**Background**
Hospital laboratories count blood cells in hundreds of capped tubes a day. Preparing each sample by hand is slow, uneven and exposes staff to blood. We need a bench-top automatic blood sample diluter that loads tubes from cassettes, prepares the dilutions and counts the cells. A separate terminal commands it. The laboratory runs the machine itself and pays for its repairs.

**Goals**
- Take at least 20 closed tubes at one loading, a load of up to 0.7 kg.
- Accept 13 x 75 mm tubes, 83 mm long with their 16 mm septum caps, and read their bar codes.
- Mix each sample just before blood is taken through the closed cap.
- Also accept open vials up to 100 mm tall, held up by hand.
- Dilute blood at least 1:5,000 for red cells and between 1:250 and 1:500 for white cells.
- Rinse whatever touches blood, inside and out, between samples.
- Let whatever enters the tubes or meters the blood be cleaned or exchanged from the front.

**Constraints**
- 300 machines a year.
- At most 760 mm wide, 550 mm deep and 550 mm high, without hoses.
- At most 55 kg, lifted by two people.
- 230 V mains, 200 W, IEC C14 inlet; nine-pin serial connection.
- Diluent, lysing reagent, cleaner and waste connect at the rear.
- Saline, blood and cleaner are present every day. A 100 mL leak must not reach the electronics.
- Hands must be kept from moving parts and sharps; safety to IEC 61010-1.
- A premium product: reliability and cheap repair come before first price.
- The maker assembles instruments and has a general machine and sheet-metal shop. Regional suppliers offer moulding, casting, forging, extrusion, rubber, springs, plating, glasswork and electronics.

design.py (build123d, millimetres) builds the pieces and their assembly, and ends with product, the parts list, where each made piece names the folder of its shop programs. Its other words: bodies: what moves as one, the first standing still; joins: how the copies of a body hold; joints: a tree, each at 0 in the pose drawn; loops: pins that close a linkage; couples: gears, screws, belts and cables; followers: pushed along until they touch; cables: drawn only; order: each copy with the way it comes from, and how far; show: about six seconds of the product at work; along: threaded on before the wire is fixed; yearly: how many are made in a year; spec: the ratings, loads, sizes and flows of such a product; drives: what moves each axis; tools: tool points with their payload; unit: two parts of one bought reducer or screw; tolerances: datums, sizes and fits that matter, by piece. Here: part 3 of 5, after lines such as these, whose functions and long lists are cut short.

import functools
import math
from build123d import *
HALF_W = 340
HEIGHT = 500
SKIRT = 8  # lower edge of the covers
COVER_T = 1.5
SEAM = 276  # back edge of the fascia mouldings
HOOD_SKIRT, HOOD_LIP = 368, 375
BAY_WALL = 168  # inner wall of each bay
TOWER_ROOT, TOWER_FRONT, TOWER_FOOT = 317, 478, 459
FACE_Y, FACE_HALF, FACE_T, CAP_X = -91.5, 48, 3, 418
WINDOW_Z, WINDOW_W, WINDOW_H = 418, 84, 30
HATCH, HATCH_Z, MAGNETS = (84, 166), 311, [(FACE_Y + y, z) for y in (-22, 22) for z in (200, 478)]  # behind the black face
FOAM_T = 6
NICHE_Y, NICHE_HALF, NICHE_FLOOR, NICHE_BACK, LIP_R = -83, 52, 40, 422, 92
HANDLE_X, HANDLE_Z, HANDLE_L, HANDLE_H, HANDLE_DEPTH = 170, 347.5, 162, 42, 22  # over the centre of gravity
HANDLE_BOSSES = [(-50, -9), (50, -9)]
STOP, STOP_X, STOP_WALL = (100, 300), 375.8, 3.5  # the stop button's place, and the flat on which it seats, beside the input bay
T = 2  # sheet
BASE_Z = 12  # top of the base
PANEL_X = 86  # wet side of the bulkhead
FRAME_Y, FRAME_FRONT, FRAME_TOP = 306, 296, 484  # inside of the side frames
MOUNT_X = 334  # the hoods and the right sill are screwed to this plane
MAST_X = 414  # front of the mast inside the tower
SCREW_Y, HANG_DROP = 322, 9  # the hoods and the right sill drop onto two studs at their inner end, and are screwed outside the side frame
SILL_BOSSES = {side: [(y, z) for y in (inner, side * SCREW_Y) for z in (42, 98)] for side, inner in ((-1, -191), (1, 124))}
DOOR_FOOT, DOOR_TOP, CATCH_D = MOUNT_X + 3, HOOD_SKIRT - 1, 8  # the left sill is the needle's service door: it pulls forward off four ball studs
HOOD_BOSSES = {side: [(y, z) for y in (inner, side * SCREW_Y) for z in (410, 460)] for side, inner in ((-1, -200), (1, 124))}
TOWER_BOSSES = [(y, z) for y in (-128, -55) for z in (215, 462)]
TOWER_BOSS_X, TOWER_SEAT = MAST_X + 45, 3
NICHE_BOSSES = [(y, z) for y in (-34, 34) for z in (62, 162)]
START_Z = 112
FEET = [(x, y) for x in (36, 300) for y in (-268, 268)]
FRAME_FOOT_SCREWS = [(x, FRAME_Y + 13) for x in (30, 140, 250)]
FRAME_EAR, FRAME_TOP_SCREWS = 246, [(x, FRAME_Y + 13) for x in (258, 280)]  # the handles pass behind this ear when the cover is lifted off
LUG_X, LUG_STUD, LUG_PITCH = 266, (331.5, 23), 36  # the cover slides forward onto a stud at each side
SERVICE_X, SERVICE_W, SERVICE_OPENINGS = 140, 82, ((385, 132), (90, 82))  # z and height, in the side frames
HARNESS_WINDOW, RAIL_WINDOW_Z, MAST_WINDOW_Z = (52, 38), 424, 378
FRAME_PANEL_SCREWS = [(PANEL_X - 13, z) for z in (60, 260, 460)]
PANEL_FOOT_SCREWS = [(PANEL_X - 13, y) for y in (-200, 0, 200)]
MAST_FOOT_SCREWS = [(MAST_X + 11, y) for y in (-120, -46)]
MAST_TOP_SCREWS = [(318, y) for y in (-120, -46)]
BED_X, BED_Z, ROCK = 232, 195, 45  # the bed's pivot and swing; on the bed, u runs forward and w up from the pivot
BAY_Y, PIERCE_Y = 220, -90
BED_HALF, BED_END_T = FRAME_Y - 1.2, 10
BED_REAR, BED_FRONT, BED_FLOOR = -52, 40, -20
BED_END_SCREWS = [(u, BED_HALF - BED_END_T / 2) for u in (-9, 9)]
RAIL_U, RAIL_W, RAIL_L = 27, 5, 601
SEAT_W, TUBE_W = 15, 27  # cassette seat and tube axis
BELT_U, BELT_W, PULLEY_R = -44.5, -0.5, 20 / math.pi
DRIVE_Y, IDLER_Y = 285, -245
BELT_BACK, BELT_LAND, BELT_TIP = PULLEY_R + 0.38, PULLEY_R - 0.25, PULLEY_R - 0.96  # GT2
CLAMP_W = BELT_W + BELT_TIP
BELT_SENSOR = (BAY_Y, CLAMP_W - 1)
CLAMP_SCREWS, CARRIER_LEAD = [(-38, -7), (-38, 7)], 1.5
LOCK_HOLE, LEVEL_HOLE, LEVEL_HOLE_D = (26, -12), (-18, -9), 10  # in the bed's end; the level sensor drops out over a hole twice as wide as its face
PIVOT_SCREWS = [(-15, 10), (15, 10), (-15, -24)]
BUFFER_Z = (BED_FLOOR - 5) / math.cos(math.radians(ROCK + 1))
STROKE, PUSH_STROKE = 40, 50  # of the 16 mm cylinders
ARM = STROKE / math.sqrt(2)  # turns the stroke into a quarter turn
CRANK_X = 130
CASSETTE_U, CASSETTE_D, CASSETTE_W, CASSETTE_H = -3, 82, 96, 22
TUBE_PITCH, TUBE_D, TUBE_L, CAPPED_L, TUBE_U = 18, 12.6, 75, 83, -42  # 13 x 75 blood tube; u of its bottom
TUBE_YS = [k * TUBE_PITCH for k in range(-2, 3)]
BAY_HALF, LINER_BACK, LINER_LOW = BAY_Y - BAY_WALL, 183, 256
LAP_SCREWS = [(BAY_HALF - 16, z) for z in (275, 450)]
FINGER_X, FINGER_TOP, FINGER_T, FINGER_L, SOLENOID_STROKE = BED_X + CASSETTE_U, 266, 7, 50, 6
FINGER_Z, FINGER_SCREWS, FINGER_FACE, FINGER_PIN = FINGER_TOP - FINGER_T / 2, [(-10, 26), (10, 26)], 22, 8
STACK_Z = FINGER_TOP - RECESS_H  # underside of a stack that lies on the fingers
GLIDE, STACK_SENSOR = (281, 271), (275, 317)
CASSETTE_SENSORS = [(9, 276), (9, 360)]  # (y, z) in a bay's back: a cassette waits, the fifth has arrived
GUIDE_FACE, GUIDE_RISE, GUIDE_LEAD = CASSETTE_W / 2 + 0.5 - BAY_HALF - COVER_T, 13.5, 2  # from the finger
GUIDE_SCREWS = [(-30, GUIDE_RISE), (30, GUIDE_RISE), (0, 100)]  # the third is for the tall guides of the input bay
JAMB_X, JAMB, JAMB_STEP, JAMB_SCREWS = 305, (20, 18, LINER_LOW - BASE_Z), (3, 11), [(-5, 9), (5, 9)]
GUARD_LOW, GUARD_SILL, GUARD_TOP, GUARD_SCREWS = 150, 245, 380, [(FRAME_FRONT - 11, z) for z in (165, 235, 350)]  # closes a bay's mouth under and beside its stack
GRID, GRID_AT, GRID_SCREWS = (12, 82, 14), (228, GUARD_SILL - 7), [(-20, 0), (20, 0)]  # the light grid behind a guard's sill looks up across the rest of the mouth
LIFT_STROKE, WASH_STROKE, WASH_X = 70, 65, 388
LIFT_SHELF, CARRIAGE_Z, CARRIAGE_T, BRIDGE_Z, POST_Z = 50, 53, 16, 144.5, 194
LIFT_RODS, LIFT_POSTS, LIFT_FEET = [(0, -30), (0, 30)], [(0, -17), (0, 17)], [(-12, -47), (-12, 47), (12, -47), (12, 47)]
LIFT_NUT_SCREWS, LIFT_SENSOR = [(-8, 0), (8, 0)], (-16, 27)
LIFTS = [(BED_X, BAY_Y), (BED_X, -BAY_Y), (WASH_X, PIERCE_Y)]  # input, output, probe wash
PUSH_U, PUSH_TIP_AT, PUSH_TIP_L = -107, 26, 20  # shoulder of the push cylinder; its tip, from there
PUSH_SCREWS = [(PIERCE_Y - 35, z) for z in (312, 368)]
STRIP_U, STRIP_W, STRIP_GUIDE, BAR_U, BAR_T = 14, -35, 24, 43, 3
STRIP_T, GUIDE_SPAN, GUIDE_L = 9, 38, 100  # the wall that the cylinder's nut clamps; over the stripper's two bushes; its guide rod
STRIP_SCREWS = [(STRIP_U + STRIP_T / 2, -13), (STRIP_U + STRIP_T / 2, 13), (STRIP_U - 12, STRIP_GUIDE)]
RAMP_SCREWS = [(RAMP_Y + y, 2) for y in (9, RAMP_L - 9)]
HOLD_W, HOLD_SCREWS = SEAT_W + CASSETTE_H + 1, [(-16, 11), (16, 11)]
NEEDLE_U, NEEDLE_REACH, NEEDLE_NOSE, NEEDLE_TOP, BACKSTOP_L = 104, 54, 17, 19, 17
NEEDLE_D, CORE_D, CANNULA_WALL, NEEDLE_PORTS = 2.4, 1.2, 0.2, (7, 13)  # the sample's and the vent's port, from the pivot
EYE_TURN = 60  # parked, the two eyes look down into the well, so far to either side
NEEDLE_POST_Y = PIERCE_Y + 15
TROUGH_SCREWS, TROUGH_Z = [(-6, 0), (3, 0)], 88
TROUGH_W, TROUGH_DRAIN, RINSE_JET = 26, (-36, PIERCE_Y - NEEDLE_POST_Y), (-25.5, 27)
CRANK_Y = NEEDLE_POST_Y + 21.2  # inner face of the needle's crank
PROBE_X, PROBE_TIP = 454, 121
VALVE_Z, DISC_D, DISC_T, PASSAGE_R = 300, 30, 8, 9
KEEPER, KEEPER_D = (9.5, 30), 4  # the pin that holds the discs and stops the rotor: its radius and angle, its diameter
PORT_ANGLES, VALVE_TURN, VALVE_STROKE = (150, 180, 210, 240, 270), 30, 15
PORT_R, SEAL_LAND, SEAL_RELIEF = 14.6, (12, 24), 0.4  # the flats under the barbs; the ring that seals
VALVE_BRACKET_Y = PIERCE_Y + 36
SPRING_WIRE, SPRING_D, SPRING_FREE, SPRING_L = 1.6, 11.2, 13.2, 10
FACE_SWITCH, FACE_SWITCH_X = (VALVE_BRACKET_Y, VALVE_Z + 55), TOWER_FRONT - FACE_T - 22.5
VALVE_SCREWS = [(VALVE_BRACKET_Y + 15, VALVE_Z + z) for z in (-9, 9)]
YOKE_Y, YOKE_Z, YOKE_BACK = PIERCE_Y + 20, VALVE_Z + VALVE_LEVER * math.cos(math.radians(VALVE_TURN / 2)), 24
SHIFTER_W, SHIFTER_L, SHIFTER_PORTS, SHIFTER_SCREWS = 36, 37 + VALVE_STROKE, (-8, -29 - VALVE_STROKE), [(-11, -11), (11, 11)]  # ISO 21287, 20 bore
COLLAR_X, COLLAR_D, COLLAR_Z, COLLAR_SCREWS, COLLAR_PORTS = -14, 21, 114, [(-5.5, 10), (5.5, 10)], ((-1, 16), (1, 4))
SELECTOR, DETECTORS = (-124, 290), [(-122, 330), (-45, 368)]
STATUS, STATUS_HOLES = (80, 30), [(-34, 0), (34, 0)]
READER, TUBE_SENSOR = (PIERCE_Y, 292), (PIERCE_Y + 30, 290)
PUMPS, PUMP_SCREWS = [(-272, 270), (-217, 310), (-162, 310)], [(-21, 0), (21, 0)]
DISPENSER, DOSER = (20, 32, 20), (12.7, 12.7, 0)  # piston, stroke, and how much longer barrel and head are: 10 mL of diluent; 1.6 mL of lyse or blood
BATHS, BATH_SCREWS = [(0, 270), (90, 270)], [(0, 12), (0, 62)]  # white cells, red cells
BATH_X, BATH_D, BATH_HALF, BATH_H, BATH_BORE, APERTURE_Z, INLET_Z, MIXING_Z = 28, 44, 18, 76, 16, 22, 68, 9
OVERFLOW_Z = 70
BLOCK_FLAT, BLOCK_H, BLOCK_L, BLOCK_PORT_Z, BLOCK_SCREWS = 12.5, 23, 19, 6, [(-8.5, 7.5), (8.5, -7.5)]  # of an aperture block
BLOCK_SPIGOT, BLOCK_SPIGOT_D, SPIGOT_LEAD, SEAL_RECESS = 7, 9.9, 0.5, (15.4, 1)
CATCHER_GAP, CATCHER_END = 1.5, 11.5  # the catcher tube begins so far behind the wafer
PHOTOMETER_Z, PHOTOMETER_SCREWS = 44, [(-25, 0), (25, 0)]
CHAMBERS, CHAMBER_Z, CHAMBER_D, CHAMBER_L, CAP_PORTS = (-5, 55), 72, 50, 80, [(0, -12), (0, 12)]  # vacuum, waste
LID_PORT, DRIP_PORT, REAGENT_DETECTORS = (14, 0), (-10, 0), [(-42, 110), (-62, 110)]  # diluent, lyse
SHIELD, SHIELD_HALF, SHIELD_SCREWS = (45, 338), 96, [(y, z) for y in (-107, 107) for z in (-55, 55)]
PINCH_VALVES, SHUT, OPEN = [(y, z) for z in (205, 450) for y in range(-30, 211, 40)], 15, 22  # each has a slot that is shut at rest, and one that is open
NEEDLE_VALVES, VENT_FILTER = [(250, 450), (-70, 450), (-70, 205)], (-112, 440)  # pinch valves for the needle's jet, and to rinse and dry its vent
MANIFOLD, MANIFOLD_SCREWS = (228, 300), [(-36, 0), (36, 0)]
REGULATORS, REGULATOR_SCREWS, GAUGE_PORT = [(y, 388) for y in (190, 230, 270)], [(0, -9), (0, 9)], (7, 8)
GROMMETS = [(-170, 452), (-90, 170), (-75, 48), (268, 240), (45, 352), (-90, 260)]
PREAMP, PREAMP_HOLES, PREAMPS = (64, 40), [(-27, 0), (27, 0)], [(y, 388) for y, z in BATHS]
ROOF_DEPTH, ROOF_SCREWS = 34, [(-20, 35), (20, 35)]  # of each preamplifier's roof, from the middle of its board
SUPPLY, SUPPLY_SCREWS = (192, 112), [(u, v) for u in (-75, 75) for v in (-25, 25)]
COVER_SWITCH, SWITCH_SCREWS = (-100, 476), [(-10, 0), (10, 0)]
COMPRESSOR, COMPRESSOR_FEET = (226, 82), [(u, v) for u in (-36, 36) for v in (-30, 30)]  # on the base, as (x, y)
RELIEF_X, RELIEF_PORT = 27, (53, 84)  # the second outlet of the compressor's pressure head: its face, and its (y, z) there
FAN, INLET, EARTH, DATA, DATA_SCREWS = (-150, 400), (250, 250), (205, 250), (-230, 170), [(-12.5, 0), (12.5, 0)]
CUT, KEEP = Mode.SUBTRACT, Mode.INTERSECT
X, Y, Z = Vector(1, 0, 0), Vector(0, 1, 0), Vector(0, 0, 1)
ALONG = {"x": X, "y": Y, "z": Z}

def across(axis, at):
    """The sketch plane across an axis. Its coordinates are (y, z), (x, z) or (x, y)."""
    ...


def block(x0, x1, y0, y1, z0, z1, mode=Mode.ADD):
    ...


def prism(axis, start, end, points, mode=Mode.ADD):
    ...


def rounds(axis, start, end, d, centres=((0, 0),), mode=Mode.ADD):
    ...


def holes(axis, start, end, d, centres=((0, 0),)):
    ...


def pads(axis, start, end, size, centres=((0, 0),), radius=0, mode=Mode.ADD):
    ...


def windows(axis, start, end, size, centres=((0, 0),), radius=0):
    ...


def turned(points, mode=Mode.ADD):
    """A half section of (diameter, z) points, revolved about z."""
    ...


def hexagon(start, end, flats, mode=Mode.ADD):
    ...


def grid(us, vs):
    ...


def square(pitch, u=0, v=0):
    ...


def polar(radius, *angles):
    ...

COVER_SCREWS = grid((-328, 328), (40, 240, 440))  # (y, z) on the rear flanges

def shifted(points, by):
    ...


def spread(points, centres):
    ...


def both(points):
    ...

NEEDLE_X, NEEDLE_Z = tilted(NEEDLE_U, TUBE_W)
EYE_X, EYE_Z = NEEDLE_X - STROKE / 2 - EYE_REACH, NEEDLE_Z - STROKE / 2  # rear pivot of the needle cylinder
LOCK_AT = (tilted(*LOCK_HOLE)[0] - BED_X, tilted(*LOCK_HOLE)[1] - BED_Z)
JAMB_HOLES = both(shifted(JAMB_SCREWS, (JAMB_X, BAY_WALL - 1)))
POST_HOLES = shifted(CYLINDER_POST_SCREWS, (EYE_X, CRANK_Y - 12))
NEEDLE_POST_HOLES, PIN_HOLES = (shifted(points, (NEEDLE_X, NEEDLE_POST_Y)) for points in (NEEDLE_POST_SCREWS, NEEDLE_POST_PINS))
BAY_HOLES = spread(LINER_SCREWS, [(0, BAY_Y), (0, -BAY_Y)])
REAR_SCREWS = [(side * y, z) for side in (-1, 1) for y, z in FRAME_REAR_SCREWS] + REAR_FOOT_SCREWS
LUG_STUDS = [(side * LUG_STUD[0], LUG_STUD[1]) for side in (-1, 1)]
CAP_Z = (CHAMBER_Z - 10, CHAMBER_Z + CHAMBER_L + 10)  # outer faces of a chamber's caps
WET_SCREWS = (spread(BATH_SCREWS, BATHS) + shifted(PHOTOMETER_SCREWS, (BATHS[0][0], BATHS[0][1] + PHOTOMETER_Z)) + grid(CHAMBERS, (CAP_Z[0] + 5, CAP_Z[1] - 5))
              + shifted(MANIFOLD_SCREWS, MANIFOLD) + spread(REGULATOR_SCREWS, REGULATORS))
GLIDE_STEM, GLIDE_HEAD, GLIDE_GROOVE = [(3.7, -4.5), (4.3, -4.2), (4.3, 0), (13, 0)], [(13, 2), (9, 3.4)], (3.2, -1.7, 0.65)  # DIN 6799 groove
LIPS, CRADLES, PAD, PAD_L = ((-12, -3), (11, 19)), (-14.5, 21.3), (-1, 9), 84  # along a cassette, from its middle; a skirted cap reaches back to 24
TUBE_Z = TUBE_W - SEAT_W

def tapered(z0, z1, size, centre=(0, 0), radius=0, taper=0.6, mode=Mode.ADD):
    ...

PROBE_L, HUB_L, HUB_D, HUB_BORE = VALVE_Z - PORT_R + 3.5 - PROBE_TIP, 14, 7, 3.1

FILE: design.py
def edge_trim(width, height):
    """Lines an opening in 2 mm sheet, which lies from z = -2 to 0."""
    with BuildPart() as trim:
        for z0, z1, lip in ((0, 1, 3), (-T, 0, 0), (-T - 1, -T, 0.8)):
            pads("z", z0, z1, (width + 2 * lip, height + 2 * lip), radius=9 + lip)
        windows("z", -T - 1, 1, (width - 2, height - 2), radius=8)
    return trim.part


def sleeve(bore, d, z0, z1):
    with BuildPart() as part:
        turned([(bore, z0), (d, z0), (d, z1), (bore, z1)])
    return part.part


def make_thumb_screw():
    """DIN 653."""
    with BuildPart() as screw:
        turned([(0, -10), (3.1, -10), (4, -9.5), (4, 0), (16, 0), (16, 3.5), (0, 3.5)])
    return screw.part


def ground_rod(d, length, tap=0, ends=()):
    with BuildPart() as rod:
        turned([(0, 0), (d - 0.6, 0), (d, 0.3), (d, length - 0.3), (d - 0.6, length), (0, length)])
        for z0, z1 in ends:
            holes("z", z0, z1, tap)
    return rod.part

def flanged_bush(bore, length, rim):
    with BuildPart() as bush:
        turned([(bore + 0.04, 1 - length), (bore + 1.4, 1 - length), (bore + 2, 1.8 - length), (bore + 2, 0), (rim, 0), (rim, 1), (bore + 0.04, 1)])
    return bush.part


def make_standoff():
    with BuildPart() as standoff:
        hexagon(0, 45, 7)
        rounds("z", -6, 0, 4)
        holes("z", 35, 45, 4)
    return standoff.part


def make_foot():
    with BuildPart() as foot:
        turned([(4.5, 0), (25, 0), (21, 10), (10, 10), (10, 5), (4.5, 5)])
    return foot.part


def make_grommet():
    with BuildPart() as grommet:
        turned([(19, 2), (31, 2), (31, 0), (25, 0), (25, -2), (27, -2), (27, -3), (23, -5), (19, -5)])
    return grommet.part


def stud_buffer(d, high, tapped):
    with BuildPart() as buffer:
        turned([(0, -6), (4, -6), (4, 0), (d, 0), (d, high), (0, high)])
        if tapped:
            holes("z", high - 6, high, 4)
    return buffer.part


def barb(thread, hose, choke=0):
    """For a hose of that bore."""
    d, (flats, length), bore = hose + 0.4, {3: (4.5, 3.5), 5: (7, 5)}[thread], {0.8: 0.7, 1.6: 1.1, 2.4: 2}[hose]
    with BuildPart() as fitting:
        turned([(0, -length), (thread, -length), (thread, 0), (d, 0), (d, 5), (d + 0.7, 5), (d - 0.2, 8), (0, 8)])
        hexagon(0, 2.5, flats)
        holes("z", 0.5 - length, 8, bore)
        holes("z", -length, 0, choke or bore)
    return fitting.part


def make_rear_port():
    """For hoses of 2.4 bore."""
    with BuildPart() as port:
        turned([(2, -14), (2.6, -14), (3.5, -11), (2.8, -11), (2.8, -6.5), (6, -6.5), (6, 0), (2.8, 0), (2.8, 8), (3.5, 8), (2.6, 11), (2, 11)])
        hexagon(0, 3, 10)
        holes("z", 0, 3, 2)
    return port.part


def make_waste_socket():
    """z = 0 seats on the inside of the rear panel."""
    with BuildPart() as socket:
        turned([(0, -14), (9, -14), (9, 0), (6, 0), (6, 6), (3.6, 6), (3.6, -10), (0, -10)])
    return socket.part


def motor_case(size, length, pitch, shaft, gearbox=0):
    """A hybrid stepper; its face lies on z = 0, its socket at -x."""
    with BuildPart() as case:
        pads("z", -length - gearbox, 0, (size, size))
        chamfer(case.edges().filter_by(Axis.Z), 0.1 * size)
        for z in (-gearbox - 8, -gearbox - length + 9):  # seams of the end caps
            with BuildSketch(across("z", z)):
                Rectangle(size + 1, size + 1)
                Rectangle(size - 1, size - 1, mode=CUT)
            extrude(amount=0.4, mode=CUT)
        rounds("z", 0, 2, 22)
        holes("z", -12, 2, shaft + 0.06)
        holes("z", -4.5, 0, 3, square(pitch))
        block(-size / 2, 5 - size / 2, -8, 8, 2 - length - gearbox, 7 - length - gearbox, CUT)
    return case.part


def motor_shaft(d, length, flat=0):
    with BuildPart() as shaft:
        turned([(0, -11.9), (d, -11.9), (d, length - 0.5), (d - 1, length), (0, length)])
        if flat:
            block(d / 2 - 0.5, d, -d, d, length - flat, length, CUT)
    return shaft.part


def make_lift_nut():
    with BuildPart() as nut:
        turned([(8.1, -10), (10.2, -10), (10.2, 0), (22, 0), (22, 3.5), (10.2, 3.5), (10.2, 5), (8.1, 5)])
        holes("z", 0, 3.5, 3.5, polar(8, 0, 90, 180, 270))
    return nut.part


def pulley(bore, hub):
    """GT2, 20 teeth; z = 0 is the middle of the belt."""
    with BuildPart() as wheel:
        rounds("z", -3.5, 3.5, 2 * BELT_LAND)
        with PolarLocations(BELT_LAND, 20):
            Cylinder(0.6, 7, mode=CUT)
        rounds("z", -4.5, -3.5, 16)
        rounds("z", 3.5, 4.5 + hub, 16)
        holes("z", -6, 12, bore)
        if hub:
            holes("x", 0, 8, 4, [(0, 8)])
        else:
            turned([(bore, -4.9), (9, -4.9), (9, 7.1), (bore, 7.1)])  # its bearing's sleeve
    return wheel.part


def make_belt():
    span = DRIVE_Y - IDLER_Y
    with BuildPart() as belt:
        with BuildSketch(across("z", -3)):
            with Locations((span / 2, 0)):
                SlotCenterToCenter(span, 2 * BELT_BACK)
                SlotCenterToCenter(span, 2 * BELT_LAND, mode=CUT)
                Rectangle(span - 20, 2 * BELT_BACK - 0.2)
                Rectangle(span - 20, 2 * BELT_TIP, mode=CUT)
        extrude(amount=6)
    return belt.part


CYLINDER = (16, 20, 12, 16, 17, 6, 22, 16, 60, 8)  # ISO 6432: bore, cap, its length, nose, its length, rod, shoulder to thread, thread, pivot, eye


def cylinder_body(stroke):
    """z = 0 is the shoulder; the restrictors' barbs point to +x, the rear pivot lies along y."""
    bore, d, cap, nose, nose_l, rod, _, _, pivot, eye = CYLINDER
    end = eye - pivot - stroke
    with BuildPart() as body:
        turned([(0, end), (d, end), (d, end + cap), (bore + 1.3, end + cap), (bore + 1.3, -cap), (d, -cap), (d, 0), (nose, 0), (nose, nose_l), (0, nose_l)])
        prism("y", -0.75 * eye, 0.75 * eye, [(-eye, end), (eye, end), (eye, end - 2 * eye, eye - 0.5), (-eye, end - 2 * eye, eye - 0.5)])
        holes("y", -eye, eye, rod + 0.03, [(0, end - eye)])
        ports = [(0, -cap / 2), (0, end + cap / 2)]
        rounds("x", 0, d / 2 + 3, 7, ports)
        rounds("x", 0, d / 2 + 9, 3.4, ports)
        holes("z", end + cap, -cap, bore)
        holes("z", -cap, nose_l, rod + 0.06)
    return body.part


def cylinder_rod(stroke):
    bore, _, cap, _, _, rod, out, thread, pivot, eye = CYLINDER
    low, high = eye - pivot - stroke + cap, -cap - stroke
    with BuildPart() as piston:
        turned([(0, low), (bore - 0.1, low), (bore - 0.1, high), (rod, high), (rod, out + thread - 0.5), (rod - 1, out + thread), (0, out + thread)])
    return piston.part


def make_valve_cylinder():
    """z = 0 is its face; the restrictors' barbs point to +x."""
    ports = [(0, z) for z in SHIFTER_PORTS]
    with BuildPart() as body:
        pads("z", -SHIFTER_L, 0, (SHIFTER_W, SHIFTER_W), radius=4)
        rounds("x", 0, SHIFTER_W / 2 + 3, 7, ports)
        rounds("x", 0, SHIFTER_W / 2 + 9, 3.4, ports)
        holes("z", 10 - SHIFTER_L, -10, 20)
        holes("z", -10, 0, 10.06)
        holes("z", -12, 0, 5, square(22))
    return body.part


def make_valve_cylinder_rod():
    low, high = 10 - SHIFTER_L, -10 - VALVE_STROKE
    with BuildPart() as piston:
        turned([(0, low), (19.9, low), (19.9, high), (10, high), (10, 6), (8, 6), (8, 21.5), (7, 22), (0, 22)])
    return piston.part


def make_solenoid():
    with BuildPart() as coil:
        turned([(0, -20), (16, -20), (16, 0), (10, 0), (10, 4), (4.1, 4), (4.1, -2), (8.1, -2), (8.1, -18), (0, -18)])
    return coil.part


def make_plunger():
    """Drawn in."""
    with BuildPart() as plunger:
        turned([(0, -18), (8, -18), (8, -2 - SOLENOID_STROKE), (4, -2 - SOLENOID_STROKE), (4, 10), (3, 10.5), (0, 10.5)])
        holes("y", -2, 2, 1.5, [(0, FINGER_FACE - SOLENOID_STROKE - FINGER_PIN)])
    return plunger.part


def make_bed_lock():
    """Its nose guides the bolt, and takes the side load."""
    with BuildPart() as case:
        turned([(0, -20), (26, -20), (26, 0), (12, 0), (12, 7), (6.03, 7), (6.03, -2), (12.1, -2), (12.1, -18), (0, -18)])
    return case.part


def make_lock_bolt():
    """Its taper draws the bed into line from 2.5 degrees each way."""
    with BuildPart() as bolt:
        turned([(0, -18), (12, -18), (12, -2 - SOLENOID_STROKE), (5.97, -2 - SOLENOID_STROKE), (5.97, 7.5), (3.5, 10.5), (0, 10.5)])
    return bolt.part


def make_home_sensor():
    """z = 0 is the sensing face."""
    with BuildPart() as sensor:
        turned([(0, 0), (5, 0), (5, 18), (4, 18), (4, 22), (0, 22)])
    return sensor.part


def make_stack_sensor():
    """One half of the light barrier across a bay's mouth."""
    with BuildPart() as sensor:
        tapered(0, 3.5, (24, 13), taper=40)
        holes("z", 0, 3, 3, [(-6, 0), (6, 0)])
        holes("z", 3, 3.5, 4)
    return sensor.part


def make_light_grid():
    """x = 0 seats on the guard; its beams rise to a reflector under the top rail."""
    deep, long, high = GRID
    with BuildPart() as bar:
        block(-deep, 0, -long / 2, long / 2, -high / 2, high / 2)
        windows("z", high / 2 - 0.5, high / 2, (6, long - 4), [(-deep / 2, 0)], 1)
        holes("x", -6, 0, 3, GRID_SCREWS)
    return bar.part


def make_reflector():
    with BuildPart() as tape:
        pads("z", -0.4, 0, (25, GRID[1]))
    return tape.part


def make_reader():
    """x = 0 seats on the rail; its window looks down at the tilted tube."""
    with BuildPart() as reader:
        prism("y", -20, 20, [(0, 14), (-34, 14), (-34, -10), (-18, -26), (0, -26)])
        holes("x", -6, 0, 3, [(-12, 0), (12, 0)])
    return reader.part


def make_tube_sensor():
    with BuildPart() as sensor:
        prism("y", -5.5, 5.5, [(0, 12), (-20, 12), (-20, -8), (-12, -16), (0, -16)])
        holes("x", -6, 0, 3, [(0, -6), (0, 6)])
    return sensor.part


def liquid_detector(hose):
    with BuildPart() as detector:
        pads("x", 0, 18, (14, 18), radius=2)
        holes("z", -9, 9, hose + 0.2, [(12, 0)])
        holes("x", 0, 6, 3)
    return detector.part


def port_fitting(flats, length, stem=0):
    """A sensor or valve that is screwed into an M5 port."""
    with BuildPart() as fitting:
        rounds("z", -5, 0, 5)
        rounds("z", -5 - stem, 0, 3)
        hexagon(0, 5, flats)
        rounds("z", 0, length, flats - 0.5)
    return fitting.part


def make_start_switch():
    with BuildPart() as switch:
        turned([(0, -10), (18, -10), (18, 0), (12, 0), (12, 11), (6.1, 11), (6.1, 6), (8.1, 6), (8.1, -2), (0, -2)])
    return switch.part


def make_start_plunger():
    with BuildPart() as plunger:
        turned([(0, 0), (8, 0), (8, 6), (6, 6), (6, 20), (0, 20)])
    return plunger.part


def make_start_plate():
    with BuildPart() as cap:
        turned([(6, 0), (40, 0), (40, 4), (30, 6.5), (0, 6.5), (0, 5.5), (6, 5.5)])
    return cap.part


def make_cover_switch():
    with BuildPart() as switch:
        block(-4, 0, -15, 15, -8, 8)
        block(-12, 0, -6, 6, -8, 8)
        rounds("z", 8, HEIGHT - COVER_T - COVER_SWITCH[1], 5, [(-6, 0)])
        holes("x", -4, 0, 3.2, SWITCH_SCREWS)
    return switch.part


def make_stop_switch():
    """z = 0 seats on the right sill; its leads are unplugged before that comes off."""
    with BuildPart() as switch:
        turned([(0, -46), (20, -46), (20, -14), (22, -14), (22, 0), (30, 0), (30, 5), (0, 5)])
    return switch.part


def make_stop_button():
    with BuildPart() as button:
        turned([(0, 5), (22, 5), (30, 12), (40, 14), (40, 20), (34, 25), (0, 25)])
    return button.part


PUMP_X = 32  # the pump's axis, from the bulkhead


def pump_drive(piston, stroke, longer):
    centre, top = [(PUMP_X, 0)], 36 + longer
    with BuildPart() as drive:
        pads("z", -44, -10, (42.3, 42.3), centre)
        chamfer(drive.edges().filter_by(Axis.Z), 4.5)
        block(0, PUMP_X + 17, -21, 21, -10, -8.5)
        block(0, 1.5, -25, 25, -10, 12)
        rounds("z", -8.5, top - 4, piston + 13.3, centre)
        pads("z", top - 4, top, (36, 36), centre, 6)
        block(10, 20, -6, 6, 0, 14)  # home sensor
        rounds("z", -8.5, -5.5, 5.5, square(31, PUMP_X))
        holes("z", 6, top, piston + 3.3, centre)
        holes("x", 0, 1.5, 4.5, PUMP_SCREWS)
    return drive.part


def pump_head(piston, stroke, longer):
    low, top = 36 + longer, 82 + 2 * longer
    with BuildPart() as head:
        pads("z", low, top, (36, 36), [(PUMP_X, 0)])
        chamfer(head.edges().filter_by(Axis.Z), 7)
        holes("z", low, low + 20 + stroke, piston + 0.1, [(PUMP_X, 0)])
        holes("z", low, top, 2, [(PUMP_X, 0)])
    return head.part


def pump_piston(piston, stroke, longer):
    with BuildPart() as ram:
        rounds("z", 6, 36 + longer - stroke, piston + 3.2, [(PUMP_X, 0)])
        rounds("z", 6, 56 + longer, piston, [(PUMP_X, 0)])
    return ram.part


PUMP_PORTS = ((-6, 5), (6, 5))  # supply, M5; delivery, M3


def make_pump_valve():
    """z = 0 lies on the pump's head."""
    with BuildPart() as valve:
        pads("z", 0, 10, (24, 24), [(PUMP_X, 0)], 2)
        pads("z", 10, 40, (18, 20), [(PUMP_X, 0)], 3)
        for d, port in zip((5, 3), PUMP_PORTS):
            holes("x", PUMP_X + 6, PUMP_X + 12, d, [port])
    return valve.part


def make_pinch_valve():
    """z = 0 is the wet side of its panel; the hoses lie in the slots."""
    with BuildPart() as valve:
        turned([(0, -32), (24, -32), (24, -T), (12, -T), (12, 8), (10, 8), (10, OPEN + 5), (0, OPEN + 5)])
        for z in (SHUT, OPEN):
            block(-2.6, 6, -6, 6, z - 2.6, z + 2.6, CUT)
    return valve.part


MANIFOLD_YS = [-27, -9, 9, 27]  # push rod, stripper, needle, sampling valve
DUMP_Y = -45  # without power this valve shuts off the air and vents all cylinders, so that none moves


def make_manifold():
    with BuildPart() as manifold:
        block(0, 24, DUMP_Y - 9, 44, -18, 18)
        pads("x", 24, 44, (15, 60), [(y, 8) for y in (DUMP_Y, *MANIFOLD_YS)], 2)
        rounds("z", -27, -18, 3.4, grid((7, 17), MANIFOLD_YS))
        rounds("z", 18, 27, 3.4, [(12, -38)])
        holes("x", 0, 10, 4, MANIFOLD_SCREWS)
    return manifold.part


def make_regulator():
    with BuildPart() as regulator:
        pads("x", 0, 24, (28, 30), radius=3)
        rounds("x", 24, 40, 24)
        rounds("x", 40, 56, 18)
        rounds("z", -24, 24, 3.4, [(17, 0)])
        holes("x", 0, 10, 4, REGULATOR_SCREWS)
        holes("z", 9, 15, 5, [GAUGE_PORT])
    return regulator.part


def make_compressor():
    """A motor with a pressure head at one end and a vacuum head at the other."""
    with BuildPart() as pump:
        pads("z", 0, 2, (88, 76), radius=5)
        block(-20, 20, -34, 34, 2, 12)
        rounds("y", -36, 36, 60, [(0, 36)])
        pads("z", 8, 78, (50, 34), [(0, -53), (0, 53)], 5)
        pads("z", 78, 90, (54, 40), [(0, -53), (0, 53)], 8)
        rounds("x", -36, 0, 4.5, grid((-61, -45), (84,)))
        rounds("x", -36, 0, 3.4, grid((45, 61), (84,)))
        holes("x", RELIEF_X - 6, RELIEF_X, 5, [RELIEF_PORT])
        holes("z", 0, 2, 4.5, COMPRESSOR_FEET)
    return pump.part


def make_vacuum_filter():
    """z = 0 is the mouth of its socket."""
    with BuildPart() as capsule:
        turned([(4.45, 0), (7, 0), (7, 8), (18, 10), (18, 13), (2.8, 15), (2.8, 19), (3.5, 19), (2.6, 22), (1.8, 22), (1.8, 8), (4.45, 8)])
    return capsule.part


def make_vent_filter():
    """z = 0 seats on the bulkhead; the room's air enters at its rim."""
    with BuildPart() as capsule:
        turned([(0, 0), (8, 0), (8, 6), (16, 7), (16, 10), (1.2, 12), (1.2, 15), (1.9, 15), (1, 18), (0, 18)])
        holes("z", 8, 18, 0.7)
        holes("x", -8, 8, 1.2, [(0, 8.5)])
        holes("z", 0, 5.5, 3)
    return capsule.part


def aperture(bore, length):
    """Its back is dished, so that the bore is only as long as a cell's pulse needs."""
    with BuildPart() as wafer:
        turned([(bore, 0), (7, 0), (7, 0.5), (1.6, 0.5), (0.6, length), (bore, length)])
    return wafer.part


def make_catcher():
    return sleeve(1.2, 2, CATCHER_GAP - BLOCK_SPIGOT, CATCHER_END)


def make_electrode():
    with BuildPart() as electrode:
        turned([(0, -11), (1, -11), (1, -5), (5, -5), (5, 0), (2, 0), (2, 9), (0, 9)])
        hexagon(0, 3, 7)
    return electrode.part


def make_diode():
    with BuildPart() as diode:
        turned([(0, 0), (5.8, 0), (5.8, 1), (5, 1), (5, 6.1), (3.6, 7.9), (0.3, 8.6), (0, 8.6)])
        block(-1.5, 1.5, -0.25, 0.25, -4, 0)
    return diode.part


def make_supply():
    with BuildPart() as supply:
        block(-107.5, 107.5, -57.5, 57.5, 0, 30)
        block(-107.5, -90.5, -57.5, 57.5, 14, 30, CUT)
        holes("z", 12, 14, 6, [(-99, 9.5 * k) for k in range(-4, 5)])  # terminals
        windows("z", 29, 30, (4, 80), [(x, 0) for x in range(-70, 91, 10)])
        holes("z", 0, 5, 4, SUPPLY_SCREWS)
    return supply.part


def make_fan():
    with BuildPart() as fan:
        pads("z", 0, 25, (120, 120), radius=6)
        holes("z", 0, 25, 115)
        for size in ((118, 5), (5, 118)):
            pads("z", 0, 3, size)
        rounds("z", 0, 23, 42)
        for k in range(7):
            with Locations(Rot(0, 0, k * 360 / 7) * Pos(37, 0, 13) * Rot(35, 0, 0)):
                Box(36, 24, 1.2)
        holes("z", 0, 25, 4.4, square(105))
    return fan.part


def make_inlet():
    with BuildPart() as inlet:
        pads("z", 0, 3, (31, 51.5), radius=2)
        pads("z", -26, 0, (27.3, 47.3), radius=1.5)
        prism("y", -4, 4, [(-14.3, -T), (14.3, -T), (13, -8), (-13, -8)])  # snaps
        windows("z", -14, 3, (24, 16), [(0, -13.5)], 2)
        pads("z", -14, 0, (2, 4), [(-7, -15), (7, -15), (0, -11)])
        pads("z", 3, 6, (19, 12), [(0, 14)], 1)
        pads("z", -33, -26, (0.8, 4.8), [(-7, 14), (7, 14), (0, -11)])
    return inlet.part


def make_data_socket():
    with BuildPart() as socket:
        pads("z", 0, 1, (31, 12.5), radius=1)
        pads("z", -6, 9, (16.9, 8.3), radius=2)
        rounds("z", 0, 4, 5, DATA_SCREWS)
        holes("z", 0, 4, 3, DATA_SCREWS)
    return socket.part


def make_earth_tag():
    with BuildPart() as tag:
        rounds("z", 0, 0.8, 8.5)
        block(0, 10, -2, 2, 0, 0.8)
        rounds("x", 8, 18, 4.4, [(0, 2.2)])
        holes("z", 0, 0.8, 4.3)
    return tag.part


def make_tube():
    with BuildPart() as tube:
        rounds("z", 0, TUBE_L, TUBE_D)
        fillet(tube.edges().sort_by(Axis.Z)[0], 4.5)
        holes("z", 4, TUBE_L, TUBE_D - 2)
    return tube.part


def make_tube_cap():
    with BuildPart() as cap:
        turned([(TUBE_D, TUBE_L - 2), (16, TUBE_L - 2), (16, CAPPED_L - 1), (14, CAPPED_L), (NEEDLE_D + 0.2, CAPPED_L), (NEEDLE_D + 0.2, TUBE_L), (TUBE_D, TUBE_L)])
    return cap.part


# ================================================================ Where each copy stands
def facing(origin, z_dir, x_dir=None):
    return (Plane(origin, z_dir=z_dir) if x_dir is None else Plane(origin, x_dir=x_dir, z_dir=z_dir)).location


def seats(axis, at, points, way=1, on=Location()):
    """Places on a face across axis, with their z pointing the given way along it."""
    return [on * facing(across(axis, at).from_local_coords(p), ALONG[axis] * way) for p in points]


def each(frames, places):
    return [frame * place for frame in frames for place in places]


def behind(screws, grip):
    """Places for nuts, on the far side of what the screws pass through."""
    return [screw * Pos(0, 0, -grip) * FLIP for screw in screws]


def on_panel(points, x=PANEL_X):
    return [Pos(x, y, z) for y, z in points]


SIDES = (-1, 1)
HERE, FLIP = Location(), Rot(180, 0, 0)
BED = Pos(BED_X, 0, BED_Z)
TILT = BED * Rot(0, ROCK, 0)
CARRIER = BED * Pos(0, PIERCE_Y, 0)
BED_ENDS = [BED * Rot(0, 0, turn) * Pos(0, BED_HALF - BED_END_T, 0) for turn in (180, 0)]
STANDS = [Pos(x, y, 0) for x, y in LIFTS]
CARRIAGES = [stand * Pos(0, 0, rise + CARRIAGE_Z) for stand, rise in zip(STANDS, (0, 0, WASH_STROKE))]
BAYS = [Pos(0, BAY_Y, 0), Pos(0, -BAY_Y, 0)]
FINGERS = each(BAYS, [facing((FINGER_X, side * (BAY_HALF + COVER_T), FINGER_Z), side * Y, -side * X) for side in SIDES])
GLIDES = each(BAYS[1:], [facing((GLIDE[0], side * BAY_HALF, GLIDE[1]), -side * Y, -X) for side in SIDES])
GUIDE_SEATS = [seats("z", GUIDE_FACE + 0.09, GUIDE_SCREWS[:count], -1, finger) for finger, count in zip(FINGERS, (3, 3, 2, 2))]
CASSETTES = [CARRIER * Pos(CASSETTE_U, 0, SEAT_W)] + [Pos(FINGER_X, BAY_Y, STACK_Z + k * CASSETTE_H) for k in range(4)]
TUBES = each(CASSETTES, [facing((TUBE_U - CASSETTE_U, y, TUBE_Z), X) for y in TUBE_YS])
PUSHER = TILT * facing((PUSH_U, PIERCE_Y, TUBE_W), X, Y)
STRIPPER = CARRIER * facing((STRIP_U, 0, STRIP_W), X, -Y)
NEEDLE = TILT * Pos(NEEDLE_U, PIERCE_Y, TUBE_W) * Rot(0, -90, 0)
CANNULA = NEEDLE * facing((0, 0, 0), -X, Z)
EYE_Y = CRANK_Y + 14.1
SWINGER = facing((EYE_X + CYLINDER[-2] + STROKE, EYE_Y, EYE_Z), X, -Z)
ROCK_Y = -FRAME_Y - 19  # outer face of the bed's cranks
CRANKS = [Pos(BED_X, ROCK_Y, BED_Z), Pos(CRANK_X, ROCK_Y, BED_Z), NEEDLE * Pos(0, CRANK_Y - PIERCE_Y, 0)]
ROD_PINS = [(x, BED_Z - ARM) for x in (CRANK_X, BED_X)]
ROCK_MOTOR = facing((CRANK_X, -FRAME_Y, BED_Z), -Y, Z)
BELT_MOTOR = BED * facing((BED_REAR, DRIVE_Y, BELT_W), X, Z)
PULLEY = BELT_MOTOR * Pos(0, 0, BELT_U - BED_REAR)
LOCK = facing((BED_X + LOCK_AT[0], FRAME_Y + T + 8, BED_Z + LOCK_AT[1]), -Y, X)
VALVE = facing((PROBE_X, PIERCE_Y + 1.5 * DISC_T, VALVE_Z), -Y, X)  # the rotor's right face
DISCS = [VALVE * Pos(0, 0, DISC_T), facing(VALVE.position, Y, X) * Rot(0, 0, -2 * KEEPER[1])]
VALVE_PORTS = each(DISCS, [Rot(0, 0, a) * facing((PORT_R, 0, DISC_T / 2), X) for a in PORT_ANGLES])
BLOOD_PORTS, DILUENT_PORTS = ([VALVE_PORTS[k] for k in numbers] for numbers in ((1, 3, 5, 6, 8), (0, 2, 7, 9)))
DRIVE_PIN = (PROBE_X - VALVE_STROKE / 2, YOKE_Y, YOKE_Z)
SHIFTER = facing((MAST_X - T, YOKE_Y, YOKE_Z), X, Z)
COLLAR = Pos(PROBE_X, PIERCE_Y, COLLAR_Z + WASH_STROKE)
START = facing((MAST_X - T, NICHE_Y, START_Z), X, Y)
HANDLES = [facing((HANDLE_X, side * HALF_W, HANDLE_Z), side * Y, -side * X) for side in SIDES]
APERTURES = each(on_panel(BATHS), [facing((BATH_D, 0, APERTURE_Z), X, Y)])
PHOTOMETER = on_panel(BATHS)[0] * Pos(0, 0, PHOTOMETER_Z)
CHAMBER_X = PANEL_X + 28
CAPS = [Pos(CHAMBER_X, y, z) * turn for y in CHAMBERS for z, turn in zip(CAP_Z, (HERE, FLIP))]
TROUGH = Pos(NEEDLE_X, NEEDLE_POST_Y, TROUGH_Z)
PUMP_VALVES = [place * Pos(0, 0, 82 + 2 * size[2]) for place, size in zip(on_panel(PUMPS), (DISPENSER, DOSER, DOSER))]
SUPPLY_PORTS, DELIVERY_PORTS = (each(PUMP_VALVES, seats("x", PUMP_X + 12, [port])) for port in PUMP_PORTS)
DOOR_SWITCH = (JAMB_X, 1 - BAY_WALL - JAMB[1], SILL_BOSSES[-1][1][1])  # a ball stud presses it
SWITCHES = on_panel([COVER_SWITCH], PANEL_X - T) + [facing(at, X, Y) for at in ((FACE_SWITCH_X, *FACE_SWITCH), DOOR_SWITCH)]  # cover, tower face, left sill
GRIDS = [Pos(FRAME_FRONT - T, side * GRID_AT[0], GRID_AT[1]) for side in SIDES]
LOW_VALVES = [(y, z) for y, z in PINCH_VALVES + NEEDLE_VALVES if z < BATHS[0][1]]  # under the baths; these are sealed in their holes
DRY_X, CARD_X, PREAMP_X = PANEL_X - T, PANEL_X - 10, PANEL_X + 8
FASCIA_BOSSES = HOOD_BOSSES[-1] + HOOD_BOSSES[1] + SILL_BOSSES[1]
STUD_BOSSES, SCREW_BOSSES = ([boss for boss in FASCIA_BOSSES if (abs(boss[0]) == SCREW_Y) == outer] for outer in (False, True))
STATUS_POSTS = shifted(STATUS_HOLES, (FACE_Y, WINDOW_Z))

AT = {
    **{name: [HERE] for name in ("Cover", "Left hood", "Right hood", "Left sill", "Right sill", "Tower", "Tower face", "Base", "Left frame", "Right frame",
                                 "Bulkhead", "Rear panel", "Top rail", "Mast", "Push bracket", "Valve bracket", "Left guard", "Right guard", "Port plate", "Terminal guard")},
    "Window": [facing((TOWER_FRONT - FACE_T, FACE_Y, WINDOW_Z), X, Y)],
    "Niche": [Pos(0, NICHE_Y, 0)],
    "Niche screw": seats("x", MAST_X - T, shifted(NICHE_BOSSES, (NICHE_Y, 0)), -1),
    "Handle": HANDLES,
    "Handle strap": HANDLES,
    "Handle rail": HANDLES,
    "Handle screw": each(HANDLES, seats("z", -HANDLE_DEPTH - COVER_T, HANDLE_BOSSES, -1)),
    **{name: [facing((SEAM - FOAM_T, y, low + 1), X, Z) for y in (5.3 - HALF_W, HALF_W - 0.3)] for name, low in (("Side strip", SKIRT), ("Hood strip", HOOD_SKIRT))},
    "Top strip": [facing((SEAM - FOAM_T, 6 - HALF_W, HEIGHT - 5.3), X, Y)],
    "Cover lug": [Pos(LUG_X, *LUG_STUDS[0]) * Pos(0, 0, LUG_PITCH) * FLIP, Pos(LUG_X, *LUG_STUDS[1])],
    "Cover screw": seats("x", -0.5, COVER_SCREWS, -1),
    "Magnet": seats("x", TOWER_FRONT - FACE_T - 1.5, MAGNETS) + seats("x", TOWER_FRONT - FACE_T + 1.5, MAGNETS, -1),
    "Insert": seats("x", MOUNT_X, FASCIA_BOSSES, -1) + seats("x", DOOR_FOOT, SILL_BOSSES[-1], -1),
    "Ball stud": seats("x", DOOR_FOOT, SILL_BOSSES[-1], -1),
    "Stud catch": seats("x", MOUNT_X, SILL_BOSSES[-1]),
    "Hanger stud": seats("x", MOUNT_X, STUD_BOSSES, -1),
    "Fascia screw": seats("x", MOUNT_X - T, SCREW_BOSSES, -1),
    "Tower screw": seats("x", TOWER_BOSS_X + TOWER_SEAT, TOWER_BOSSES),
    "Stop switch": [facing((STOP_X, *STOP), X, Y)],
    "Stop button": [facing((STOP_X, *STOP), X, Y)],
    "Stop nut": seats("x", STOP_X - STOP_WALL, [STOP], -1),
    "Standoff": seats("x", MAST_X, TOWER_BOSSES + STATUS_POSTS),
    # chassis
    "Foot": seats("z", BASE_Z - T, FEET, -1),
    "Foot screw": seats("z", BASE_Z - T - 5, FEET, -1),
    "Frame screw": seats("z", BASE_Z + T, both(FRAME_FOOT_SCREWS)),
    "Bulkhead screw": seats("z", BASE_Z - T, PANEL_FOOT_SCREWS, -1) + [p for side in SIDES for p in seats("y", side * (FRAME_Y + T), FRAME_PANEL_SCREWS, side)],
    "Rear screw": seats("x", COVER_T, REAR_SCREWS, -1),
    "Rail screw": seats("z", FRAME_TOP + T, both(FRAME_TOP_SCREWS)),
    "Liner screw": seats("z", FRAME_TOP + T, BAY_HOLES),
    "Mast screw": seats("z", BASE_Z - T, MAST_FOOT_SCREWS, -1) + seats("z", FRAME_TOP + 2 * T, MAST_TOP_SCREWS),
    "Clinch stud": seats("x", LUG_X + 1 + T, LUG_STUDS, -1) + seats("x", COVER_T, [EARTH]),
    "Window trim": [facing((MOUNT_X, PIERCE_Y, RAIL_WINDOW_Z), X, Y), facing((MAST_X, PIERCE_Y, MAST_WINDOW_Z), X, Y)],
    **{name: [facing((SERVICE_X, side * (FRAME_Y + T), z), side * Y, X) for side in SIDES] for name, (z, _) in zip(("Upper trim", "Lower trim"), SERVICE_OPENINGS)},
    # bays
    "Bay liner": BAYS,
    "Bay wall": BAYS,
    "Lap screw": each(BAYS, seats("x", LINER_BACK - 2 * COVER_T, LAP_SCREWS, -1)),
    "Jamb": [Pos(JAMB_X, side * (BAY_WALL - 1), BASE_Z) * Rot(0, 0, 90 - 90 * side) for side in SIDES],
    "Post screw": seats("z", BASE_Z - T, JAMB_HOLES + POST_HOLES, -1),
    "Guard screw": [p for side in SIDES for p in seats("y", side * (FRAME_Y + T), GUARD_SCREWS, side)],
    "Light grid": GRIDS,
    "Grid screw": each(GRIDS, seats("x", T, GRID_SCREWS)),
    "Reflector": [Pos(FRAME_FRONT - T - GRID[0] / 2, side * GRID_AT[0], FRAME_TOP) for side in SIDES],
    "Stack finger": FINGERS,
    "Finger pin": each(FINGERS, [facing((0, 0, FINGER_PIN), -Y, X)]),
    "Left guide": BAYS[:1],
    "Right guide": BAYS[:1],
    "Stack guide": FINGERS[2:],
    "Stack guide screw": sum(GUIDE_SEATS, []),
    "Finger bracket": FINGERS,
    "Finger screw": each(FINGERS, seats("z", -COVER_T, FINGER_SCREWS, -1)),
    "Solenoid": each(FINGERS, [Pos(0, 0, FINGER_FACE) * FLIP]),
    "Plunger": each(FINGERS, [Pos(0, 0, FINGER_FACE - SOLENOID_STROKE) * FLIP]),
    "Glide": GLIDES,

    "Glide clip": each(GLIDES, [Pos(0, 0, GLIDE_GROOVE[1] - 0.62)]),
    "Stack sensor": each(BAYS, [facing((STACK_SENSOR[0], side * BAY_HALF, STACK_SENSOR[1]), -side * Y, X) for side in SIDES]),
    "Stack sensor screw": each(BAYS, [p for side in SIDES for p in seats("y", side * (BAY_HALF + COVER_T), shifted([(-6, 0), (6, 0)], STACK_SENSOR), side)]),
    "Cassette sensor": [bay * facing((LINER_BACK + 0.5, *at), -X) for bay, at in zip(BAYS, CASSETTE_SENSORS)],
    "Cassette sensor nut": [bay * facing((LINER_BACK - COVER_T, *at), -X) for bay, at in zip(BAYS, CASSETTE_SENSORS)],
    "Cassette": CASSETTES,
    "Grip pad": each(CASSETTES, [facing((PAD[1], -PAD_L / 2, 2), Z, Y)]),
    "Blood tube": TUBES,
    "Tube cap": TUBES,
    # lifts
    "Lift stand": STANDS,
    "Stand screw": each(STANDS, seats("z", BASE_Z + T, LIFT_FEET)),
    "Lift motor": each(STANDS, [Pos(0, 0, LIFT_SHELF - T)]),
    "Lead screw": each(STANDS, [Pos(0, 0, LIFT_SHELF - T)]),
    "Lift motor screw": each(STANDS, seats("z", LIFT_SHELF, square(31))),  # their heads stand above the home sensor's face, and are the carriage's lower stop
    "Lift rod": each(STANDS, seats("z", LIFT_SHELF, LIFT_RODS)),
    "Lift rod screw": each(STANDS, seats("z", LIFT_SHELF - T, LIFT_RODS, -1) + seats("z", BRIDGE_Z + 3, LIFT_RODS)),
    "Lift bridge": each(STANDS, [Pos(0, 0, BRIDGE_Z)]),
    "Lift carriage": CARRIAGES,
    "Lift bush": each(CARRIAGES, seats("z", 0, LIFT_RODS, -1) + seats("z", CARRIAGE_T, LIFT_RODS)),
    "Lead screw nut": each(CARRIAGES, [Pos(0, 0, CARRIAGE_T)]),
    "Nut screw": each(CARRIAGES, seats("z", CARRIAGE_T + 3.5, LIFT_NUT_SCREWS)),
    "Lift post": each(CARRIAGES, seats("z", CARRIAGE_T, LIFT_POSTS)),
    "Platform": each(STANDS[:2], [Pos(0, 0, POST_Z)]),
    "Platform screw": each(STANDS[:2], seats("z", POST_Z + 3.88, LIFT_POSTS)),
    "Home sensor": each(STANDS, seats("z", CARRIAGE_Z - 1, [LIFT_SENSOR], -1)) + seats("x", BED_REAR + T + 0.5, [BELT_SENSOR], -1, BED) + seats("y", FRAME_Y - 0.4, [LEVEL_HOLE], 1, BED),
    "Sensor nut": each(STANDS, seats("z", LIFT_SHELF - T, [LIFT_SENSOR], -1)) + seats("x", BED_REAR, [BELT_SENSOR], -1, BED) + seats("y", FRAME_Y + T + 8, [LEVEL_HOLE], 1, BED),
    # bed
    "Bed": [BED],
    "Bed end": BED_ENDS,
    "Bed end screw": seats("z", BED_FLOOR, both(BED_END_SCREWS), -1, BED),
    "Carrier rod": seats("y", -RAIL_L / 2, [(-RAIL_U, RAIL_W), (RAIL_U, RAIL_W)], 1, BED),
    "Carrier buffer": [BED * facing((RAIL_U, side * (BED_HALF - BED_END_T), RAIL_W), -side * Y) for side in SIDES],
    "Stub shaft": each(BED_ENDS, [facing((0, 0.2, 0), Y, Z)]),
    "Set screw": each(BED_ENDS, [Pos(0, BED_END_T / 2, 9.5)]) + each(CRANKS, [Pos(0, 4, 9.5)]) + [NEEDLE * Pos(0, 9, 9.5), PULLEY * facing((8, 0, 8), X)],
    "Pivot plate": [Pos(BED_X, y, BED_Z) for y in (-FRAME_Y - T - 8, FRAME_Y + T)],
    "Pivot screw": [p for side in SIDES for p in seats("y", side * (FRAME_Y + 0.09), PIVOT_SCREWS, -side, BED)],
    "Pivot bush": [BED * facing((0, side * FRAME_Y, 0), -side * Y) for side in SIDES] + [facing((NEEDLE_X, NEEDLE_POST_Y + 10 + 10 * side, NEEDLE_Z), side * Y) for side in SIDES],
    "Bed buffer": [BED * facing((0, side * FRAME_Y, BUFFER_Z), -side * Y) for side in SIDES],
    "Bed lock": [LOCK],
    "Lock bolt": [LOCK],
    "Crank": CRANKS,
    "Driver rod": [facing((CRANK_X, ROCK_Y - 1.1, BED_Z - ARM), -Y, X)],
    "Small bush": seats("y", ROCK_Y - 1.1, ROD_PINS),
    "Crank pin": seats("y", ROCK_Y, ROD_PINS, -1),
    "Rock motor": [ROCK_MOTOR],
    "Rock motor shaft": [ROCK_MOTOR],
    "Rock motor screw": seats("z", T, square(31), 1, ROCK_MOTOR),
    "Belt motor": [BELT_MOTOR],
    "Belt motor shaft": [BELT_MOTOR],
    "Belt motor screw": seats("z", T, square(26), 1, BELT_MOTOR),
    "Belt pulley": [PULLEY],
    "Idler": seats("x", BELT_U, [(IDLER_Y, BELT_W)], 1, BED),
    "Idler shim": seats("x", BED_REAR + T, [(IDLER_Y, BELT_W)], 1, BED),
    "Pivot pin": seats("x", BED_REAR + T + 0.5, [(IDLER_Y, BELT_W)], 1, BED) + seats("y", CRANK_Y + 8, [(EYE_X, EYE_Z), (NEEDLE_X + STROKE / 2, EYE_Z)]),
    "Idler nut": seats("x", BED_REAR, [(IDLER_Y, BELT_W)], -1, BED),
    "Belt": [BED * facing((BELT_U, IDLER_Y, BELT_W), X, Y)],
    "Carrier": [CARRIER],
    "Belt clamp": [CARRIER * Pos(0, 0, CLAMP_W)],
    "Clamp screw": seats("z", CLAMP_W + 6, CLAMP_SCREWS, 1, CARRIER),
    "Seating ramp": [CARRIER],
    "Ramp screw": seats("x", BED_FRONT + 16, RAMP_SCREWS, 1, CARRIER),
    "Retainer": [CARRIER],
    "Retainer screw": seats("x", BED_REAR - T, HOLD_SCREWS, -1, CARRIER),
    # piercer
    "Push bracket screw": seats("x", PANEL_X + T, PUSH_SCREWS),
    "Push cylinder": [PUSHER],
    "Push cylinder rod": [PUSHER],
    "Cylinder": [STRIPPER],
    "Swing cylinder": [SWINGER],
    "Cylinder rod": [STRIPPER, SWINGER * Pos(0, 0, STROKE)],
    "Cylinder nut": [PUSHER * Pos(0, 0, T), STRIPPER * Pos(0, 0, STRIP_T)],
    "Push tip": [PUSHER * Pos(0, 0, PUSH_TIP_AT)],
    "Tip nut": [PUSHER * Pos(0, 0, PUSH_TIP_AT - 3)],
    "Stripper block": [CARRIER],
    "Stripper block screw": seats("z", BED_FLOOR + T, STRIP_SCREWS, 1, CARRIER),
    "Stripper bar": [CARRIER * Pos(BAR_U, 0, 0)],
    "Stripper nut": [STRIPPER * Pos(0, 0, BAR_U - STRIP_U + z) for z in (-3, BAR_T)],
    "Stripper guide": seats("x", BAR_U, [(STRIP_GUIDE, STRIP_W)], -1, CARRIER),
    "Guide bush": [p for u, way in ((STRIP_U + STRIP_T, 1), (STRIP_U + STRIP_T - GUIDE_SPAN, -1)) for p in seats("x", u, [(STRIP_GUIDE, STRIP_W)], way, CARRIER)],
    "Guide screw": seats("x", BAR_U + BAR_T, [(STRIP_GUIDE, STRIP_W)], 1, CARRIER),
    "Needle block": [NEEDLE],
    "Needle": [CANNULA * Rot(0, 0, 180 - EYE_TURN)],
    "Needle core": [CANNULA],
    "Needle point": [CANNULA * Rot(0, 0, EYE_TURN)],
    "Backstop": [NEEDLE * Pos(0, 0, NEEDLE_TOP)],
    "Needle shaft": [NEEDLE * facing((0, -8, 0), Y, Z)],
    "Needle post": [Pos(NEEDLE_X, NEEDLE_POST_Y, BASE_Z)],
    "Needle post screw": seats("z", BASE_Z - T, NEEDLE_POST_HOLES, -1),
    "Needle post pin": seats("z", BASE_Z - T, PIN_HOLES),
    "Cylinder post": [Pos(EYE_X, CRANK_Y - 12, BASE_Z)],
    "Rod eye": [SWINGER * Pos(0, 0, STROKE + 26)],
    "Eye nut": [SWINGER * Pos(0, 0, STROKE + 23)],
    "Trough": [TROUGH],
    "Trough screw": seats("y", -4, TROUGH_SCREWS, -1, TROUGH),
    "Label reader": on_panel([READER], MOUNT_X - T),
    "Tube sensor": on_panel([TUBE_SENSOR], MOUNT_X - T),
    "Reader screw": seats("x", MOUNT_X, shifted([(-12, 0), (12, 0)], READER) + shifted([(0, -6), (0, 6)], TUBE_SENSOR)),
    # sampling valve and probe
    "Valve disc": DISCS,
    "Valve rotor": [VALVE],
    "Valve spindle": [facing((PROBE_X, VALVE_BRACKET_Y, VALVE_Z), -Y, X)],
    "Spindle screw": seats("y", VALVE_BRACKET_Y + T, [(PROBE_X, VALVE_Z)]),
    "Valve spring": [VALVE * Pos(0, 0, 2 * DISC_T)],
    "Thumb screw": [VALVE * Pos(0, 0, 2 * DISC_T + SPRING_L)],
    "Keeper pin": seats("y", VALVE_BRACKET_Y + T, shifted(polar(*KEEPER), (PROBE_X, VALVE_Z)), -1),
    "Drive pin": [Pos(DRIVE_PIN) * facing((0, 2.5, 0), -Y)],
    "Yoke": [Pos(DRIVE_PIN)],
    "Yoke nut": [Pos(DRIVE_PIN) * facing((-YOKE_BACK, 0, 0), -X)],
    "Valve cylinder": [SHIFTER],
    "Valve cylinder rod": [SHIFTER],
    "Valve cylinder screw": seats("x", MAST_X, shifted(SHIFTER_SCREWS, (YOKE_Y, YOKE_Z))),
    "Valve bracket screw": seats("x", MAST_X + T, VALVE_SCREWS),
    "Probe": [Pos(PROBE_X, PIERCE_Y, PROBE_TIP)],
    "Probe seal": [Pos(PROBE_X, PIERCE_Y, VALVE_Z - PORT_R - 0.5)],
    "Probe hub": [Pos(PROBE_X, PIERCE_Y, VALVE_Z - PORT_R - 0.5 - HUB_L)],
    "Wash arm": [STANDS[2] * Pos(0, 0, WASH_STROKE)],
    "Wash arm screw": seats("z", POST_Z + T + WASH_STROKE, LIFT_POSTS, 1, STANDS[2]),
    "Wash collar": [COLLAR],
    "Collar screw": seats("x", COLLAR_X + COLLAR_D, COLLAR_SCREWS, 1, COLLAR),
    "Sample barb": BLOOD_PORTS + seats("y", -8, [(-x, 0) for x in NEEDLE_PORTS], -1, NEEDLE) + DELIVERY_PORTS[2:],
    "Small barb": ([COLLAR * facing((0, side * 10, z), side * Y) for side, z in COLLAR_PORTS] + each(on_panel(BATHS), seats("y", -BATH_HALF, [(BATH_X, INLET_Z)], -1))
                   + each(APERTURES, seats("x", -BLOCK_FLAT, [(0, BLOCK_PORT_Z)], -1)) + seats("y", -TROUGH_W, [RINSE_JET], -1, TROUGH) + DELIVERY_PORTS[:2] + DILUENT_PORTS),
    "Blood detector": on_panel(DETECTORS, MAST_X),
    "Detector screw": seats("x", MAST_X - T, DETECTORS, -1),
    "Start switch": [START],
    "Start plunger": [START],
    "Start plate": [START * Pos(0, 0, 15)],
    "Panel nut": [facing((PANEL_X + (at in LOW_VALVES), *at), X) for at in PINCH_VALVES + NEEDLE_VALVES] + seats("x", MAST_X, [(NICHE_Y, START_Z), SELECTOR]),
    "Valve seal": seats("x", PANEL_X, LOW_VALVES),
    "Status board": [facing((TOWER_BOSS_X, FACE_Y, WINDOW_Z), X, Y)],
    "Status screw": seats("x", TOWER_BOSS_X + 1.6, STATUS_POSTS),
    # wet side of the bulkhead
    **{f"Dispenser {part}": on_panel(PUMPS[:1]) for part in ("drive", "head", "piston")},
    **{f"Pump {part}": on_panel(PUMPS[1:]) for part in ("drive", "head", "piston")},
    "Dispenser valve": PUMP_VALVES[:1],
    "Pump valve": PUMP_VALVES[1:],
    "Pump screw": seats("x", PANEL_X + 1.5, spread(PUMP_SCREWS, PUMPS)),
    "Bath": on_panel(BATHS),
    "Aperture block": APERTURES,
    "Aperture": [APERTURES[0] * Pos(0, 0, -BLOCK_SPIGOT - 0.5)],
    "Fine aperture": [APERTURES[1] * Pos(0, 0, -BLOCK_SPIGOT - 0.5)],
    "Aperture seal": APERTURES,
    "Catcher tube": APERTURES,
    "Aperture screw": each(APERTURES, seats("z", BLOCK_L, BLOCK_SCREWS)),
    "Electrode": each(on_panel(BATHS), [facing((BATH_X, BATH_HALF, APERTURE_Z), Y)]) + each(APERTURES, [facing((BLOCK_FLAT, 0, BLOCK_PORT_Z), X)]),
    "Photometer": [PHOTOMETER],
    "Photometer lamp": [PHOTOMETER * facing((BATH_X, -33, 0), Y)],
    "Photodiode": [PHOTOMETER * facing((BATH_X, 33, 0), -Y)],
    "Shield": on_panel([SHIELD]),
    "Shield screw": seats("x", PANEL_X + COVER_T, shifted(SHIELD_SCREWS, SHIELD) + spread(ROOF_SCREWS, PREAMPS)),
    "Board roof": on_panel(PREAMPS),
    "Chamber tube": [Pos(CHAMBER_X, y, CHAMBER_Z) for y in CHAMBERS],
    "Chamber cap": CAPS[::2],
    "Chamber lid": CAPS[1::2],
    "Vacuum sensor": seats("z", 0, [LID_PORT], -1, CAPS[1]),
    "Level switch": seats("z", 0, [LID_PORT], -1, CAPS[3]),
    "Reagent detector": on_panel(REAGENT_DETECTORS),
    "Reagent detector screw": seats("x", DRY_X, REAGENT_DETECTORS, -1),
    "Vent filter": seats("x", PANEL_X, [VENT_FILTER]),
    "Filter screw": seats("x", DRY_X, [VENT_FILTER], -1),
    "Choke barb": each(on_panel(BATHS), seats("y", -BATH_HALF, [(BATH_X, MIXING_Z)], -1)),
    "Barb": (each(on_panel(BATHS), [facing((BATH_X, 0, 0), -Z)]) + each(APERTURES, [Pos(0, 0, BLOCK_L)])
             + each(CAPS, seats("z", 0, CAP_PORTS, -1)) + seats("z", -7, [TROUGH_DRAIN], -1, TROUGH) + SUPPLY_PORTS
             + each(CAPS[1::2], seats("z", 0, [DRIP_PORT], -1)) + each(on_panel(BATHS), seats("x", BATH_D, [(0, OVERFLOW_Z)]))),
    "Pinch valve": [facing((x, y, z), X, Y) for x, points in ((PANEL_X, PINCH_VALVES), (MAST_X, [SELECTOR]), (PANEL_X, NEEDLE_VALVES)) for y, z in points],
    "Air manifold": on_panel([MANIFOLD]),
    "Regulator": on_panel(REGULATORS),
    "Relief valve": seats("z", 15, [GAUGE_PORT], 1, on_panel(REGULATORS)[1]),
    "Panel screw": seats("x", DRY_X, WET_SCREWS, -1),
    "Grommet": seats("x", PANEL_X, GROMMETS),
    "Drip tray": [Pos(PANEL_X + 44, 40, BASE_Z + 16) * FLIP],
    "Compressor": [Pos(*COMPRESSOR, BASE_Z + 15)],
